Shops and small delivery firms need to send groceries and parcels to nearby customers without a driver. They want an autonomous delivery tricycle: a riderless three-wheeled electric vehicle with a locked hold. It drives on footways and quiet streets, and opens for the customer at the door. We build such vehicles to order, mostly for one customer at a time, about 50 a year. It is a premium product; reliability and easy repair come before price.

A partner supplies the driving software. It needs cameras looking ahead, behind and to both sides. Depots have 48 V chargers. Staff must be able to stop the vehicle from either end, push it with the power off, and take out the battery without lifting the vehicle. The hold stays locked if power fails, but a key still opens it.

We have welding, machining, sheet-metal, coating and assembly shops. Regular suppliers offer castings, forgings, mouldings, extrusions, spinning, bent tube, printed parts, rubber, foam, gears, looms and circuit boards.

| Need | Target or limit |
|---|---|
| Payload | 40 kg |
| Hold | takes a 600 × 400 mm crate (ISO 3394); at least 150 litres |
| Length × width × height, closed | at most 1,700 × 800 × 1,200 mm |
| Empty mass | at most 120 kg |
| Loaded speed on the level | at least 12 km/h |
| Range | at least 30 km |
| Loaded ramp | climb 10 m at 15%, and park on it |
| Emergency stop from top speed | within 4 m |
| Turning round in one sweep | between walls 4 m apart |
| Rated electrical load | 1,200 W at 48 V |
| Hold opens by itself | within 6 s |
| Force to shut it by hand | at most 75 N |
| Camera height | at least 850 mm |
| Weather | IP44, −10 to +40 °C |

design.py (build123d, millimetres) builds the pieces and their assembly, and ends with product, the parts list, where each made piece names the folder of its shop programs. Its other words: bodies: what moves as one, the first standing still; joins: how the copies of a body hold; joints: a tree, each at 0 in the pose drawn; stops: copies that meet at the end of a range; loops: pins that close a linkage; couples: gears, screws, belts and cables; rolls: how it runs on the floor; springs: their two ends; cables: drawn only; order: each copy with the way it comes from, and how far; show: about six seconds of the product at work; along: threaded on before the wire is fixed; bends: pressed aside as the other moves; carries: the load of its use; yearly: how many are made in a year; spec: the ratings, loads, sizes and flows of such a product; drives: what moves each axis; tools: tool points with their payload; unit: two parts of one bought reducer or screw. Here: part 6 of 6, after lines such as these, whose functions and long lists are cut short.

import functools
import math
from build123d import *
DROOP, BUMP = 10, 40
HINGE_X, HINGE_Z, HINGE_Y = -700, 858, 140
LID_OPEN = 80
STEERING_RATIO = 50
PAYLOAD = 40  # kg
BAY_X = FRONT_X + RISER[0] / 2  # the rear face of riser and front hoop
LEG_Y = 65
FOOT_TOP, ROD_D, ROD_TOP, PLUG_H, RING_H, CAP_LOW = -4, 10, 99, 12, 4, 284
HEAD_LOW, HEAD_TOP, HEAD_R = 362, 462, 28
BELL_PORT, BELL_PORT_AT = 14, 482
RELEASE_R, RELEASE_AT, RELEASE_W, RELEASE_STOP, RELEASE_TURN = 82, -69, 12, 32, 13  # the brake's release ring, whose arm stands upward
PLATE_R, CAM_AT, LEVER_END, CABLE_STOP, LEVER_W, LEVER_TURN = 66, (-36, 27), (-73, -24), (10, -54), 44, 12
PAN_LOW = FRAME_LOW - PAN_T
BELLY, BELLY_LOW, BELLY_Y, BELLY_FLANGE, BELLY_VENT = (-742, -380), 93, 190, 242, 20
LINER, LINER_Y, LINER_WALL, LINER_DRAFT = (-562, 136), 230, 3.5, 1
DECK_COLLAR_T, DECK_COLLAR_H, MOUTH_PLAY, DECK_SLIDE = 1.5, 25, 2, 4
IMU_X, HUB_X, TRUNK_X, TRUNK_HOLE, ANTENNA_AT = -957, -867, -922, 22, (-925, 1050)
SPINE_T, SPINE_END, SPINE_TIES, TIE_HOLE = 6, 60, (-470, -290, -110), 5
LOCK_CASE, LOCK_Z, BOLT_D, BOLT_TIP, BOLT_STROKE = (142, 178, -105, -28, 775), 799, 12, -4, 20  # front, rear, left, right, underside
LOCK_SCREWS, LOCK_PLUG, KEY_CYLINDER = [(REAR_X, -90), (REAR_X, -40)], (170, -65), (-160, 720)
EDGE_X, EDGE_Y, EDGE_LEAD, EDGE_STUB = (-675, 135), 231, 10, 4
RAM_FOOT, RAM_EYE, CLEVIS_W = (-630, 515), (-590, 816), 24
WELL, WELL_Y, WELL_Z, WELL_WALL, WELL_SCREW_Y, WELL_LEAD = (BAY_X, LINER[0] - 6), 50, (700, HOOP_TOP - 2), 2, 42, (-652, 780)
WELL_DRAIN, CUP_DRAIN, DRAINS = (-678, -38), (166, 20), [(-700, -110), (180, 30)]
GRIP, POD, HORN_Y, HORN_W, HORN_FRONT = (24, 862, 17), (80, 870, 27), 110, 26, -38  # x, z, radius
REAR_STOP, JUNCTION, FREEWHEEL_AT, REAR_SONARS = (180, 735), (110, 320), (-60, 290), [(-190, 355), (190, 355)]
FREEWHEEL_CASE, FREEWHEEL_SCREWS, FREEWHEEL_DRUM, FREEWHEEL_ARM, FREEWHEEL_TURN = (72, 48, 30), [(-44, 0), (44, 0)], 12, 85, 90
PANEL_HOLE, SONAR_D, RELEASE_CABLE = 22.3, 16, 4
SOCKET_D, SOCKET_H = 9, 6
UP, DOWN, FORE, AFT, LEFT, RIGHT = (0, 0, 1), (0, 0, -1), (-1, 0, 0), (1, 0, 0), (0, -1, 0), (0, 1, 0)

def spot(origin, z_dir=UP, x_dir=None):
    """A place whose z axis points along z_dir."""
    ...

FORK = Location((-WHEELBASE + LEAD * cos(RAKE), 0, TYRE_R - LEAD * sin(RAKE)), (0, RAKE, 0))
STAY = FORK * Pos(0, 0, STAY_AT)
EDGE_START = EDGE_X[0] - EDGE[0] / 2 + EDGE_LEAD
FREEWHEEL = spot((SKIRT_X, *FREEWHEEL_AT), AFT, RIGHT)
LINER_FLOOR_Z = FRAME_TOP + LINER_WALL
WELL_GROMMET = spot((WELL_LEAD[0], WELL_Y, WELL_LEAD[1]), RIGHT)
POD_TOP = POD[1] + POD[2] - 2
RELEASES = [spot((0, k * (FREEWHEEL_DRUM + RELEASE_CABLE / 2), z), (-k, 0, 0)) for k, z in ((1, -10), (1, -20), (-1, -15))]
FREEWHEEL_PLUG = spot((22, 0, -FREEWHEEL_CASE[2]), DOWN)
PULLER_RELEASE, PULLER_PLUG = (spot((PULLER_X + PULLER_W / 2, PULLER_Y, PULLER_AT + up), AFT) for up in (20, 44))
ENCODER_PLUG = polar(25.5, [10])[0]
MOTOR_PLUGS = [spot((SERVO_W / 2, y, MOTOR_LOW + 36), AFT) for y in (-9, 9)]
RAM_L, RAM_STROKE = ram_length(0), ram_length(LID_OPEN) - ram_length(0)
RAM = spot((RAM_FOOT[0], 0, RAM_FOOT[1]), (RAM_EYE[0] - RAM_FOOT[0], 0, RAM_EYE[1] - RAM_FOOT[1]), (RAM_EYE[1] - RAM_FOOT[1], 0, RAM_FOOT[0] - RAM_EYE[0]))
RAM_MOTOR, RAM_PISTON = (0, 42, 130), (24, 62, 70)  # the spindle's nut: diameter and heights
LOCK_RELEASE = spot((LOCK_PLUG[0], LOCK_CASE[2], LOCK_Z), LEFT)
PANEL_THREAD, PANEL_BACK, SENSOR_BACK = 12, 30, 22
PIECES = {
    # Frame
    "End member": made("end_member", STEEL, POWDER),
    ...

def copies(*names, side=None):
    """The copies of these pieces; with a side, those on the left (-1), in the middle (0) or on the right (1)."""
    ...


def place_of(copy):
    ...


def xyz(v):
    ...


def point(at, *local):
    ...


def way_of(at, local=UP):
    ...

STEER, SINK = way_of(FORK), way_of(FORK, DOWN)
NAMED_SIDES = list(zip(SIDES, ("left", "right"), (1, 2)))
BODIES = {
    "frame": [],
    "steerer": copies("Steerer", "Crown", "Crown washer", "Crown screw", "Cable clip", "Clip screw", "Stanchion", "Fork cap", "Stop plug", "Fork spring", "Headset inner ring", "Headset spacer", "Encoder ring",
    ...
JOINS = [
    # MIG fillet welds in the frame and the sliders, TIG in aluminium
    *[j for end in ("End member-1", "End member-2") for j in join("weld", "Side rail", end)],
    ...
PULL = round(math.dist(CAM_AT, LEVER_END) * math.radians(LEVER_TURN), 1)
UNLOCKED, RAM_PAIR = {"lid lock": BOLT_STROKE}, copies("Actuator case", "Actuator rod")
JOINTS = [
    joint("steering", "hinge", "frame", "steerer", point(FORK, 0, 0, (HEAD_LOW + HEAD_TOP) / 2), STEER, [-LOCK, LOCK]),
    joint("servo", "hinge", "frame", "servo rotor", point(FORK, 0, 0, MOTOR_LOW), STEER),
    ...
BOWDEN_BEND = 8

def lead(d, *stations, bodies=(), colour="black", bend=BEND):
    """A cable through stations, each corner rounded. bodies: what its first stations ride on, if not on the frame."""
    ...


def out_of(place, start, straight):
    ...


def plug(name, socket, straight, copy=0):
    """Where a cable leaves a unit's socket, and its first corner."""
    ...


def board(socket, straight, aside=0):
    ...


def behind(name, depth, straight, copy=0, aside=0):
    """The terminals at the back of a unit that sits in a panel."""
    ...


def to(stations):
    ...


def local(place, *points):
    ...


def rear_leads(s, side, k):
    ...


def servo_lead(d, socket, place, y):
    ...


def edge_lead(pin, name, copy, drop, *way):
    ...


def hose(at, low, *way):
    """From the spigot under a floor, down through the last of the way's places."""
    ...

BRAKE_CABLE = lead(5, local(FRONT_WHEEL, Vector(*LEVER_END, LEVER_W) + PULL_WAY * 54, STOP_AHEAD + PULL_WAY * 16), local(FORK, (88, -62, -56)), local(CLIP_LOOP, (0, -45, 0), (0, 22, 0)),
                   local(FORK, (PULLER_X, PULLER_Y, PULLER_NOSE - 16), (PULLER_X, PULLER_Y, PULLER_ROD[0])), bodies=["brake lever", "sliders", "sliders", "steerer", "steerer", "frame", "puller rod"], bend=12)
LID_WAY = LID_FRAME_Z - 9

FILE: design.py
# Supply rails
#   48 V live, 50 A: battery (960 Wh, with its protection board) - 50 A fuse - main switch - contactor's input - bus block; 10 mm2 throughout
#   48 V drive, 25 A and 50 A peak: contactor - bus block - 30 A fuses - wheel drivers (2 x 4 mm2 each); 15 A fuse - steering driver (2 x 2.5 mm2)
#   48 V logic, 5 A each: the live pole of the bus block - 5 A fuses - both converters (2 x 1.5 mm2)
#   48 V charging, 10 A: charge socket - 10 A fuse - battery (2 x 1.5 mm2)
#   24 V, 6 A: converter - vehicle board, where each lead has a fast fuse that the converter can blow: stop chain 0.25 A; lid switch and safety edges 0.25 A; front sonars 0.25 A;
#     headlamps and sounder 0.5 A; rear lamps and sensors 0.5 A; the board's own logic 0.5 A, behind a diode and a capacitor that bridge the dip
#   24 V safe, 5 A: the board's two stop relays in series - contactor coil (0.5 A fuse), parking brakes (1.25 A each), and the current-limited bridges of brake puller, lid actuator and lock
#   12 V, 8 A: converter - computer - modem, and through the trunk the head's hub, cameras and inertial unit
# Consumers
#   hub motors, 30 A peak: wheel drivers, phase cables through the axles; Hall latches and encoder: Hall board - the drivers' sensor inputs, beside them
#   steering servo, its encoder and the ring encoder: steering driver, three cables up the column
#   parking brakes, and the left and right lamps: switched outputs of the vehicle board, by rear loom and junction box; headlamps and sounder: two more, a cable each
#   brake puller, lid actuator and lock: three H bridges of the vehicle board, which measures their currents and the strokes of puller and actuator
#   stop chain, two channels: rear button - freewheel switch - rear loom - front button - vehicle board. Each channel feeds one stop relay, and one safe-torque-off input of all three drivers,
#     so that the motors lose their torque even past a welded contactor. The springs put on all three brakes: 90 N m, which stop the loaded robot from 15 km/h in 2.5 m.
#     The processor compares the channels, opens each relay alone before every trip, and reads both contacts and the contactor's mirror contact; after a fault it doesn't switch on
#   safety edges: all four in series, to the vehicle board, where they gate the lid's closing; the processor then opens it again
#   sonars, lid sensor, bolt switch and lid switch: inputs of the vehicle board; the robot drives only with the hook down and the bolt out
#   speed and steering angle: the vehicle board caps each by the other, at 2 m/s2 sideways
#   drivers and battery: CAN from the vehicle board, which the computer commands. The antenna has a lead to the head's hub, and one to the modem. Nothing has a fan.
# Without power the lid stays locked, and a key draws its bolt; an open lid is pushed shut by hand. The freewheel lever holds all three brakes off, so that the robot can be pushed.
# Cable ties hold the leads every 200 mm, and the Bowden cables are wires in sheaths
CABLES = [
    # 48 V. All fuses and the battery's plugs lie behind the service cover; the battery passes its hatch only unplugged
    lead(6, plug("Battery", "plus", 67), to(plug("Main fuse", "in", 62)), colour="red"),
    lead(6, plug("Main fuse", "out", 40), (-612, 47, 330), (-612, 47, 496), (-752, 47, 496), to(behind("Main switch", PANEL_BACK, 28, aside=4.5)), colour="red"),
    lead(6, behind("Main switch", PANEL_BACK, 42, aside=-4.5), (-738, 60, 488), (-598, 35, 488), to(plug("Contactor", "in", 28)), colour="red"),
    lead(6, plug("Contactor", "out", 22), to(plug("Bus block", "drive", 52)), colour="red"),
    lead(6, plug("Contactor", "tap", 22), to(plug("Bus block", "live", 52)), colour="red"),
    lead(6, plug("Battery", "minus", 67), to(plug("Bus block", "minus", 66))),
    lead(7, plug("Bus block", "left", 44), (-612, -170, 187), (-410, -170, 187), to(plug("Wheel driver", "power", 26))),
    lead(7, plug("Bus block", "right", 86), (-570, 170, 187), (-410, 170, 187), to(plug("Wheel driver", "power", 26, 1))),
    lead(6, plug("Bus block", "steering", 32), to(plug("Steering driver", "power", 26))),
    *[lead(5, plug("Bus block", volts, 22), to(plug(f"{volts} converter", "in", 18))) for volts in ("12 V", "24 V")],
    lead(5, behind("Charge socket", PANEL_BACK, 50), (-730, 72, 490), (-600, 72, 490), (-600, 60, 330), to(plug("Main fuse", "charge in", 52))),
    lead(5, plug("Main fuse", "charge out", 22), (-590, -40, 295), to(plug("Battery", "charge", 67))),
    # 24 V, 12 V and data in the front bay
    lead(4, plug("24 V converter", "out", 16), to(board("supply", 42))),
    lead(4.5, plug("12 V converter", "out", 34), to(plug("Computer", "power", 18))),
    lead(4.5, plug("Computer", "modem", 18), to(plug("Modem", "net", 40))),
    lead(4, plug("Computer", "board", 16), (-620, 30, 484), to(board("computer", 58))),
    lead(3, board("contactor", 73.4), to(plug("Contactor", "coil", 21))),
    lead(4, board("wheel CAN", 92), (-586, 180, 183), (-370, 180, 183), to(plug("Wheel driver", "CAN in", 22, 1))),
    lead(4, plug("Wheel driver", "CAN out", 30, 1), to(plug("Wheel driver", "CAN in", 30))),
    lead(4, board("battery CAN", 68.4), to(plug("Battery", "data", 87))),
    lead(4, board("steering CAN", 44), to(plug("Steering driver", "CAN", 16))),
    lead(3, board("wheel stop", 80), (-598, 176, 350), (-598, 176, 176), (-560, 190, 176), (-345, 190, 176), to(plug("Wheel driver", "stop in", 15, 1))),
    lead(3, plug("Wheel driver", "stop out", 20, 1), to(plug("Wheel driver", "stop in", 20))),
    lead(3, board("steering stop", 70.4), to(plug("Steering driver", "stop", 42))),
    lead(7, board("rear loom", 44), (-610, 234, 377), (20, 234, 377), (110, 235, 320), (140, 205, 320), to(plug("Junction box", "loom", 26))),
    lead(3, behind("Sonar", SENSOR_BACK, 40), (-748, -185, 500), (-582, -185, 486), (-582, 202, 486), to(board("left sonar", 96))),
    lead(3, behind("Sonar", SENSOR_BACK, 40, 1), (-748, 216, 490), (-640, 216, 490), (-640, 216, 450), to(board("right sonar", 38.4))),
    lead(3, behind("Sounder", PANEL_BACK, 20), (-760, 196, 490), (-640, 196, 490), to(board("sounder", 38.4))),
    lead(5, behind("Stop button", PANEL_BACK, 148), (-632, 185, 610), (-632, 162, 560), to(board("front stop", 46.4))),
    lead(3, behind("Headlamp", PANEL_BACK, 14, aside=3), to(behind("Headlamp", PANEL_BACK, 14, 1, aside=3))),
    lead(3, behind("Headlamp", PANEL_BACK, 28, 1, aside=-3), (-900, 68, 720), (-780, 68, 720), (-640, 180, 680), to(board("headlamps", 38.4))),
    # Rear
    *[cable for side in NAMED_SIDES for cable in rear_leads(*side)],
    lead(5, plug("Junction box", "stop", 280), (180, REAR_STOP[0], 690), to(behind("Stop button", PANEL_BACK, 22, 1))),
    lead(4, out_of(FREEWHEEL * FREEWHEEL_PLUG, SOCKET_H, 18), (150, 20, 320), to(plug("Junction box", "freewheel", 16))),
    # Steering and front brake
    servo_lead(6, "motor", MOTOR_PLUGS[1], 56), servo_lead(5, "feedback", MOTOR_PLUGS[0], 32),
    lead(2.5, plug("Steering driver", "encoder", 78), (-572, 218, 330), (-572, 218, 560), (-620, 150, 580), (-760, 50, 580), local(FORK, (50, 50, BELL_PORT_AT), (19, 19, BELL_PORT_AT), (*ENCODER_PLUG, BELL_PORT_AT), (*ENCODER_PLUG, HEAD_TOP + 9))),
    lead(5, board("brake puller", 46.4), (-632, 144, 545), (-700, 80, 550), (-745, 30, 625), to(out_of(FORK * PULLER_PLUG, SOCKET_H, 36))),
    BRAKE_CABLE,
    lead(RELEASE_CABLE, out_of(FORK * PULLER_RELEASE, SOCKET_H, 120), (-604, -100, 470), (-590, -233, 310), (112, -233, 310), (184, -160, 310), to(out_of(FREEWHEEL * RELEASES[1], 0, 70)),
         bodies=["frame"] * 7 + ["freewheel lever"], bend=BOWDEN_BEND),
    # Head
    lead(6, plug("Computer", "head", 24), (-612, -130, 590), (-780, -63, 590), (-850, -63, 610), (TRUNK_X, -50, 740), (TRUNK_X, 0, 810), (TRUNK_X, 0, 1010), to(plug("Head hub", "trunk", 26))),
    *[lead(2.5, plug("Camera", "link", 10, k), to(plug("Head hub", socket, 14))) for k, socket in enumerate(("front", "left", "right", "rear"))],
    lead(2.5, plug("Inertial unit", "link", 14), to(plug("Head hub", "inertial", 10))),
    lead(2, behind("Antenna", 12, 10, aside=1.5), to(plug("Head hub", "antenna", 44))),
    lead(3, behind("Antenna", 12, 6, aside=-1.5), (TRUNK_X - 5.5, 0, 1000), (TRUNK_X - 5.5, 0, 810), (TRUNK_X - 5.5, -56, 740), (-850, -70, 604), (-780, -70, 584), (-628, -198, 584), to(plug("Modem", "antenna", 30))),
    # Lid
    lead(4, local(RAM, (*RAM_MOTOR[:2], RAM_MOTOR[2] + SOCKET_H), (*RAM_MOTOR[:2], RAM_MOTOR[2] + 24), (0, 80, RAM_MOTOR[2] + 24)), (-612, 124, 520), to(board("lid actuator", 66)), bodies=["actuator case"] * 3),
    edge_lead(0, "Side edge", 0, 156, (-662, -200, 672), (-662, 70, 672)), edge_lead(1, "Safety edge", 0, 66, (EDGE_X[0], 100, 762)), edge_lead(2, "Side edge", 1, 76, (EDGE_START, 108, 752)),
    edge_lead(3, "Safety edge", 1, 28, (125, 240, 800), (-642, 240, 800), (-642, 110, 770)),
    lead(3, behind("Lid sensor", SENSOR_BACK, 60), to(plug("Junction box", "lid sensor", 240))),
    lead(4, plug("Junction box", "lock", 200), to(out_of(spot((*LOCK_PLUG, LOCK_CASE[4]), DOWN), SOCKET_H, 40))),
    lead(RELEASE_CABLE, behind("Key cylinder", PANEL_BACK, 32), to(out_of(LOCK_RELEASE, SOCKET_H, 49)), bend=BOWDEN_BEND - 1),
    # The switch's lead hangs in the well in a loop, which pays out as the lid opens
    lead(3, (POD[0], 0, POD_TOP - 18), (POD[0], 0, LID_WAY - 6), (SPINE_END, 5, LID_WAY - 4), (-566, 5, LID_WAY), (-578, 30, LID_WAY - 2), (-578, 30, 800), (-584, 30, 722), (-612, 43, 722), (-654, 30, 722),
         out_of(WELL_GROMMET, -20, 55.5), (-640, 85.5, 600), to(board("lid switch", 38.4)), bodies=["lid"] * 6),
    # Drain hoses
    hose(WELL_DRAIN, WELL_Z[0], (-745, -110, 620), (-745, -110, 175), (*DRAINS[0], 140), (*DRAINS[0], BELLY_LOW - 4)),
    hose(CUP_DRAIN, LOCK_CASE[4], (148, 24, 690), (138, 30, 300), (*DRAINS[1], 255), (*DRAINS[1], PAN_LOW - 10)),
]


def put(names, way=None, travel=60, side=None):
    return {"put": copies(*names.split(", "), side=side), **({"from": xyz(way), "travel": travel} if way else {})}


def lead_in(copy, *moves):
    """A step with several straight moves, listed from its place outward."""
    return {"put": copies(copy), "path": [xyz(move) for move in moves]}


def fit(names, travel=30, side=None, local=UP):
    """Steps that bring copies in along their own axes."""
    ways = {}
    for copy in copies(*names.split(", "), side=side):
        ways.setdefault(tuple(way_of(place_of(copy), local)), []).append(copy)
    return [{"put": some, "from": list(way), "travel": travel} for way, some in ways.items()]


def group(name, way, travel, *steps, **more):
    """What is built aside, and then goes in as one."""
    flat = [s for step in steps for s in (step if isinstance(step, list) else [step])]
    return [{"group": name, "steps": flat}, {"put": ["@" + name], **({"from": xyz(way), "travel": travel} if travel else {"path": way}), **more}]


def rear_wheel(s, name, k):
    """A guide sleeve on the axle's tip leads the shell's bearing, so that the magnets pass clear of the teeth."""
    out, back = (0, s, 0), (0, -s, 0)
    one = lambda names, way=None, travel=60: put(names, way, travel, s)
    return group(f"{name} hub motor", out, 160, one("Rear axle"), one("Bearing spring", out, 100),
                 group(f"{name} motor cover", out, 110, one("Motor cover"), one("Inner bearing outer ring, Inner bearing inner ring", back, 30), one("Hub seal", back, 20), one("Pole ring", out, 20)),
                 fit("Axle key", 12, s, AFT),
                 group(f"{name} stator", out, 80, one("Stator carrier"), one("Stator core, Stator winding, Hall latch", out, 50), one("Hall board", back, 15), fit("Hall screw", 12, s)),
                 group(f"{name} wheel shell", out, 90, one("Wheel body"), one("Magnet ring", back, 40), one("Outer bearing outer ring, Outer bearing inner ring", out, 25)),
                 fit("Cover screw", 25, s), one("Bearing washer", out, 20), one("Bearing nut", out, 20))


def rear_tyre(s, _, k):
    out = (0, s, 0)
    return [put(f"Tyre-{k + 1}", out, 90), put("Bent valve", out, 40, s), put("Wheel face", out, 40, s), *fit("Face screw", 20, s), put("Hub cap", out, 30, s)]


def side_frame(s, name, _):
    return group(f"{name} side frame", (0, s, 0), 120, put(f"{name.title()} side frame"), put(f"{name.title()} arch liner", (0, s, 0), 20), fit("Wall nut, Floor nut, Fender nut, Lamp grommet", 8, s))


def side_panel(s, name, _):
    return group(f"{name} side panel", (0, s, 0), 130, put(f"{name.title()} panel"), put("Top boss, Arch boss, Sill boss, Front boss", (0, -s, 0), 115, s), fit("Panel insert", 12, s), fit("Tail lamp", 15, s))


def panel_screw(copy):
    """From inside the open body; those in the front bay come over the rack."""
    at = place_of(copy)
    over_rack = [(0, 0, 600 - at.position.Z), (200, 0, 0), (0, 0, 300)] if at.position.X < BAY_X else []
    return lead_in(copy, way_of(at, (0, 0, 40)), *over_rack)


def column(s, name, _):
    return group(f"{name} column", (0, s, 0), 270, put(f"{name.title()} column"), fit("Column insert, Top insert", 12, s), fit("Headlamp, Headlamp nut", 35, s))


def sides(steps):
    return [step for side in NAMED_SIDES for step in steps(*side)]


ORDER = [
    # Head tube and stay are welded first, and bored while they still fit the mill's vise. The frame is welded in a jig, which takes the tube by its bore;
    # the hoops are drilled in that jig, and the frame is coated before the rivet nuts are set
    put("End member-1"), put("Side rail", UP), put("Cross member, Floor bar", UP), put("End member-2", UP), *fit("Wheel mount", 70), put("Riser", UP),
    put("Actuator ear", AFT, 40), *group("headstock", FORE, 60, put("Head stay"), put("Head tube", way_of(STAY, FORE))),
    put("Front hoop", AFT, 110), put("Dog keeper", AFT, 20), put("Rear hoop", UP), put("Mast arm", UP),
    *fit("Front leg nut, Rear leg nut, Liner nut, Rack nut, Deck nut, Hinge nut, Mast nut, Puller nut, Well nut, Pan nut, Lock nut", 18),
    put("Splash pan", DOWN, 100), *fit("Drain grommet-2", 10), put("Lead clip", DOWN, 20), *fit("Pan screw", 16),
    # Headset, brake puller, front panel and nose
    put("Headset clip-1", SINK, 30), put("Headset clip-2", STEER, 25),
    put("Headset outer ring-1, Headset inner ring-1", SINK, 30), put("Headset seal", SINK, 20), put("Headset spacer", STEER, 90), put("Headset outer ring-2, Headset inner ring-2", STEER, 20),
    *group("puller", LEFT, 40, put("Puller bracket"), fit("Bracket nut", 8), put("Puller case, Puller rod", LEFT, 20), fit("Puller screw", 45)), *fit("Bracket screw", 16),
    *group("front panel", FORE, 860, put("Front panel"), fit("Grommet", 10), fit("Sonar-1, Sonar-2", 35), fit("Sonar nut-1, Sonar nut-2", 35),
           put("Heat plate", UP, 10), put("Wheel driver", UP, 20), fit("Low bay screw", 16)),
    *group("nose", FORE, 60, put("Nose"), fit("Nose insert", 12)), *fit("Nose screw", 15),
    # Fork and front wheel
    *group("fork", SINK, 260,
           put("Crown"), group("steerer", STEER, 40, put("Steerer"), fit("Steering key-3", 10, local=AFT)), put("Crown washer", SINK, 10), fit("Crown screw"), fit("Cable clip", 10), fit("Clip screw", 12),
           *[group(f"{name} leg", SINK, 40, put("Stop rod", side=s), put("Rebound ring", SINK, 100, s), put("Stop plug", SINK, 90, s), put("Stanchion", STEER, 45, s), put("Bump buffer", SINK, 35, s)) for s, name, _ in NAMED_SIDES],
           put("Fork spring", STEER, 210), put("Fork cap", STEER, 20),
           group("sliders", SINK, 200, put("Fork arch"), put("Slider", way_of(FORK, AFT), 30), put("Slider foot", SINK, 15), put("Axle lug", way_of(FORK, FORE), 30),
                 put("Slider bush", STEER, 115), put("Wiper", STEER, 12)),
           fit("Rod screw"),
           group("front wheel", SINK, 260, put("Valve rim half"), fit("Valve-1", 26), put("Tyre-1", LEFT, 80), put("Rim half", LEFT, 50), fit("Rim bolt, Rim nut", 20),
                 group("front hub", RIGHT, 70, put("Front hub"), put("Front bearing outer ring-1, Front bearing inner ring-1", RIGHT, 20), put("Hub spacer", LEFT, 50),
                       put("Front bearing outer ring-2, Front bearing inner ring-2", LEFT, 20)),
                 put("Brake drum", LEFT, 45), fit("Hub screw"), put("Brake plate, Brake lever", LEFT, 40), put("Axle spacer", RIGHT, 20)),
           put("Front axle", RIGHT, 180), fit("Front washer"), fit("Front nut"), fit("Anchor screw")),
    # Steering drive
    put("Encoder head", STEER, 50), *fit("Encoder screw", 16), put("Encoder ring", STEER, 50), put("Headset nut", STEER, 45), *fit("Steering key-1", 15, local=AFT),
    put("Coupling", STEER, 30), *fit("Coupling screw-1", 14), put("Coupling disc", STEER, 15),
    *group("steering drive", STEER, 300, put("Drive bell"), fit("Bell bush", 10),
           group("reducer", STEER, 40, put("Reducer case, Reducer output, Reducer input"), fit("Steering key-2", 10, local=AFT), put("Drive hub", SINK, 30), fit("Coupling screw-2", 14)),
           fit("Reducer screw", 85), put("Servo case, Servo rotor", STEER, 35), fit("Servo screw", 85), fit("Collar screw", 45)),
    *fit("Bell screw", 20), *group("lock stop", way_of(FORK, FORE), 35, put("Stop screw"), put("Stop sleeve", way_of(FORK, AFT), 35)), *sides(column), *fit("Column screw", 15),
    # Electrics
    *fit("Stop button-1, Main switch, Charge socket, Sounder", 35), *fit("Panel nut-1, Panel nut-2, Panel nut-3, Panel nut-4", 35),
    *group("electronics", [[60, 0, 0], [0, 520, 0]], 0, put("Electronics rack"), fit("Standoff", 15, local=DOWN), fit("Unit nut", 8),
           put("Computer, Modem, Steering driver, 12 V converter, 24 V converter, Main fuse, Contactor, Bus block", AFT, 20), fit("Unit screw", 65),
           put("Cover gasket", AFT, 15), put("Vehicle board", AFT, 15), put("Board cover", AFT, 35), fit("Board screw", 35), put("Lead seal", AFT, 10)),
    *fit("Rack screw", 16),
    # Side frames, tray and skirt, while the frame lies on its stand; then the rear wheels
    *fit("Brake magnet, Brake disc, Brake release", 40), *fit("Brake screw", 25),
    *sides(side_frame), *fit("Leg washer", 10), *fit("Leg screw, Front screw, Floor screw", 20),
    *group("tray", DOWN, 40, put("Belly plate"), fit("Strap nut, Drain grommet-1", 10), put("Battery pad", UP, 25),
           *[group(f"battery stop {k}", UP, 25, put(f"Battery stop-{k}"), fit(f"Battery stop nut-{2 * k - 1}, Battery stop nut-{2 * k}", 8)) for k in (1, 2)], fit("Battery stop screw", 15)),
    *fit("Belly screw", 16),
    *group("skirt", AFT, 80, put("Rear skirt"), fit("Skirt nut, Freewheel nut", 8), fit("Sonar-3, Sonar-4", 35), fit("Sonar nut-3, Sonar nut-4", 35), fit("Freewheel case, Freewheel lever", 45),
           put("Junction box", FORE, 20), fit("Junction screw, Freewheel screw", 15)),
    *fit("Skirt screw", 15), put("Lock case, Lock bolt", DOWN, 20),
    *group("lid sensor", DOWN, 45, put("Sensor plate"), put("Hook cup", UP, 20), fit("Lid sensor", 60), fit("Lid sensor nut")), *fit("Lock screw", 55),
    *sides(rear_wheel), *fit("Axle washer"), *fit("Axle nut"), *sides(rear_tyre),
    # Side panels, fenders, liner and deck
    *sides(side_panel), *[panel_screw(copy) for copy in copies("Panel screw")], *fit("Fender", 120), *fit("Fender washer", 10), *fit("Fender screw", 16),
    put("Actuator case, Actuator rod", UP, 340), *fit("Long pin-3", 60), *fit("Pin clip-3", 15, local=FORE),
    *group("well", [[22, 0, 0], [0, 0, 150]], 0, put("Actuator well"), fit("Well grommet", 10)), *fit("Well screw", 16), put("Actuator boot", way_of(RAM), 135),
    {**put("Tube clamp, Collar clamp"), "in_place": "tied"},
    *group("liner", UP, 610, put("Cargo liner"), fit("Service nut, Hatch nut, Liner plug", 18)), put("Liner washer", UP, 10), *fit("Liner screw", 20),
    *group("deck", [[DECK_SLIDE, 0, 0], [0, 0, 460]], 0, put("Top deck"), put("Deck collar", DOWN, 30), put("Lid seal", UP, 10), *[put(copy, UP, 10) for copy in copies("Safety edge", "Side edge")],
           fit("Stop button-2, Key cylinder", 35), fit("Panel nut-5, Panel nut-6", 35)),
    put("Lid rest", UP, 10), *fit("Deck screw, Tail screw", 20), put("Seam cover", UP, 20), put("Hinge base", UP, 20), *fit("Hinge screw", 25),
    # The battery is lowered through the hold, with the robot on its wheels, strapped down, and then plugged in through the service opening
    put("Battery", UP, 760), put("Battery strap", UP, 760), *fit("Strap screw", 15),
    *group("hatch", [[0, 0, 20], [30, 0, 0], [0, 0, 600]], 0, put("Hatch cover"), put("Hatch seal", DOWN, 10)), *fit("Hatch screw", 16),
    lead_in("Service cover", (80, 0, 0), (0, 0, 640)), *[lead_in(copy, way_of(place_of(copy), (0, 0, 100)), (0, 0, 620)) for copy in copies("Service screw")],
    # The lid goes on standing open, and swings shut
    *group("lid", UP, 70, put("Lid frame"), put("Lid beam", DOWN, 10), put("Lid spine, Lid dog", DOWN, 10), fit("Lid grommet", 12), put("Lid skin", UP, 15),
           *[group(f"{name} leaf", UP, 10, put("Hinge leaf", side=s), put("Hinge bush", LEFT, 20, s)) for s, name, _ in NAMED_SIDES], fit("Leaf screw", 16),
           group("handle", UP, 10, put("Lid handle"), fit("Handle insert", 12), put("Lid switch", DOWN, 70), fit("Lid switch nut", 20)), fit("Handle washer", 10), fit("Handle screw", 20),
           turn={"at": [HINGE_X, 0, HINGE_Z], "axis": LEFT, "angle": LID_OPEN}, aside={"Lock bolt-1": [0, -BOLT_STROKE, 0]}),
    *fit("Long pin-1, Long pin-2", 60), *fit("Pin clip-1, Pin clip-2", 15, local=FORE),
    lead_in("Short pin", (0, -72, 0), (0, 0, -40), (-170, 0, 0), (0, 40, 0), (0, 0, 130)),
    lead_in("Pin clip-4", (0, 0, -15), (0, 6, 0), (0, 0, 15), (0, 50, 0), (0, 0, -40), (-170, 0, 0), (0, -40, 0), (0, 0, 130)),
    # Head
    *group("neck", UP, 20, put("Neck"), put("Neck dowel", DOWN, 12), put("Top plate", DOWN, 15), fit("Neck screw", 25)), *fit("Mast screw, Top screw", 20), put("Head bowl", UP, 20),
    *group("sensors", UP, 60, put("Sensor carrier"), fit("Trunk grommet", 10), put("Inertial unit, Head hub", UP, 10), fit("Sensor screw", 15)), *fit("Carrier screw", 45),
    *[lead_in(copy, way_of(place_of(copy), (-5, 0, 0)), (0, 0, 50)) for copy in copies("Camera")], *fit("Camera screw", 45), put("Head gasket", UP, 10),
    *group("cap", UP, 20, put("Sensor cap"), fit("Cap insert", 10), put("Antenna", DOWN, 60)), *fit("Cap screw", 70),
]

LINER_FLOOR = [sum(LINER) / 2, 0, LINER_FLOOR_Z]
product = {
    "name": "Autonomous delivery tricycle",
    "yearly": 50,
    "pieces": PIECES,
    "bodies": BODIES,
    "joins": JOINS,
    "joints": JOINTS,
    "stops": [{"joint": "fork", "at": -DROOP, "between": ["Rebound ring-1", "Stop plug-1"]}, {"joint": "fork", "at": BUMP, "between": ["Bump buffer-1", "Stop plug-1"]},
              {"joint": "lid stroke", "at": 0, "between": ["Lid frame-1", "Lid rest-1"]}, {"joint": "lid stroke", "at": round(RAM_STROKE, 1), "between": RAM_PAIR}],
    "bends": [["Actuator boot-1", "Actuator well-1"], ["Actuator boot-1", "Collar clamp-1"]],
    "loops": [{"between": ["actuator rod", "lid"], "at": [RAM_EYE[0], 0, RAM_EYE[1]], "axis": LEFT}],
    "couples": [{"follows": "servo", "drive": "steering", "ratio": STEERING_RATIO, "between": ["Reducer input-1", "Reducer output-1"], "unit": True},
                {"follows": "front brake", "drive": "brake pull", "ratio": LEVER_TURN / PULL, "cable": True},
                *[{"follows": f"{name} release", "drive": "freewheel", "ratio": RELEASE_TURN / FREEWHEEL_TURN, "cable": True} for _, name, _ in NAMED_SIDES]],
    "springs": [{"copy": f"Fork spring-{k}", "from": ["sliders", point(FORK, 0, s * LEG_Y, ROD_TOP)], "to": ["steerer", point(FORK, 0, s * LEG_Y, CAP_LOW)]} for s, _, k in NAMED_SIDES],
    "rolls": {"along": FORE, "wheels": [["front wheel", "Tyre-1"], ["left wheel", "Tyre-2"], ["right wheel", "Tyre-3"]]},
    "drives": [
        {"joint": "steering", "by": ["Servo case-1", "Servo rotor-1"], "rated": 20, "peak": 50, "speed": 90},
        *[{"joint": f"{name} wheel", "by": [f"Stator core-{k}", f"Magnet ring-{k}"], "rated": 14, "peak": 35, "speed": 1360, "brake": True} for _, name, k in NAMED_SIDES],
        {"joint": "lid stroke", "by": RAM_PAIR, "rated": 300, "peak": 400, "speed": 30},
        {"joint": "lid lock", "by": ["Lock case-1", "Lock bolt-1"], "rated": 80, "peak": 120, "speed": 20},
        {"joint": "brake pull", "by": ["Puller case-1", "Puller rod-1"], "rated": 200, "peak": 250, "speed": 120},
    ],
    "tools": [{"on": "Cargo liner-1", "at": LINER_FLOOR, "payload_kg": PAYLOAD}],
    "carries": [{"on": ["Cargo liner-1"], "newtons": 10 * PAYLOAD}],
    "cables": CABLES,
    "order": ORDER,
    "show": [
        {"move": {"roll": 300, "fork": 15}, "seconds": 0.5},
        {"move": {"roll": 700, "fork": 2}, "seconds": 0.6},
        {"move": {"roll": 1100, "steering": -35}, "seconds": 0.9},
        {"move": {"roll": 1450, "steering": 35}, "seconds": 1.1},
        {"move": {"roll": 1600, "steering": 0, "fork": 0, "brake pull": PULL}, "seconds": 0.8},
        {"move": UNLOCKED, "seconds": 0.3},
        {"move": {"lid stroke": round(RAM_STROKE, 1)}, "seconds": 1.5},
        {"move": {"lid stroke": 0}, "seconds": 1.2},
        {"move": {"lid lock": 0, "brake pull": 0}, "seconds": 0.3},
    ],
    # The IP number: the roof's joint is lapped and sealed, both slots in the deck drain through hoses, the board is cased, and the bays drain at their floor.
    "spec": {"size": [1505, 720, 1070], "grams": 92000, "volts": 48, "watts": 1200, "ip": 44},
}
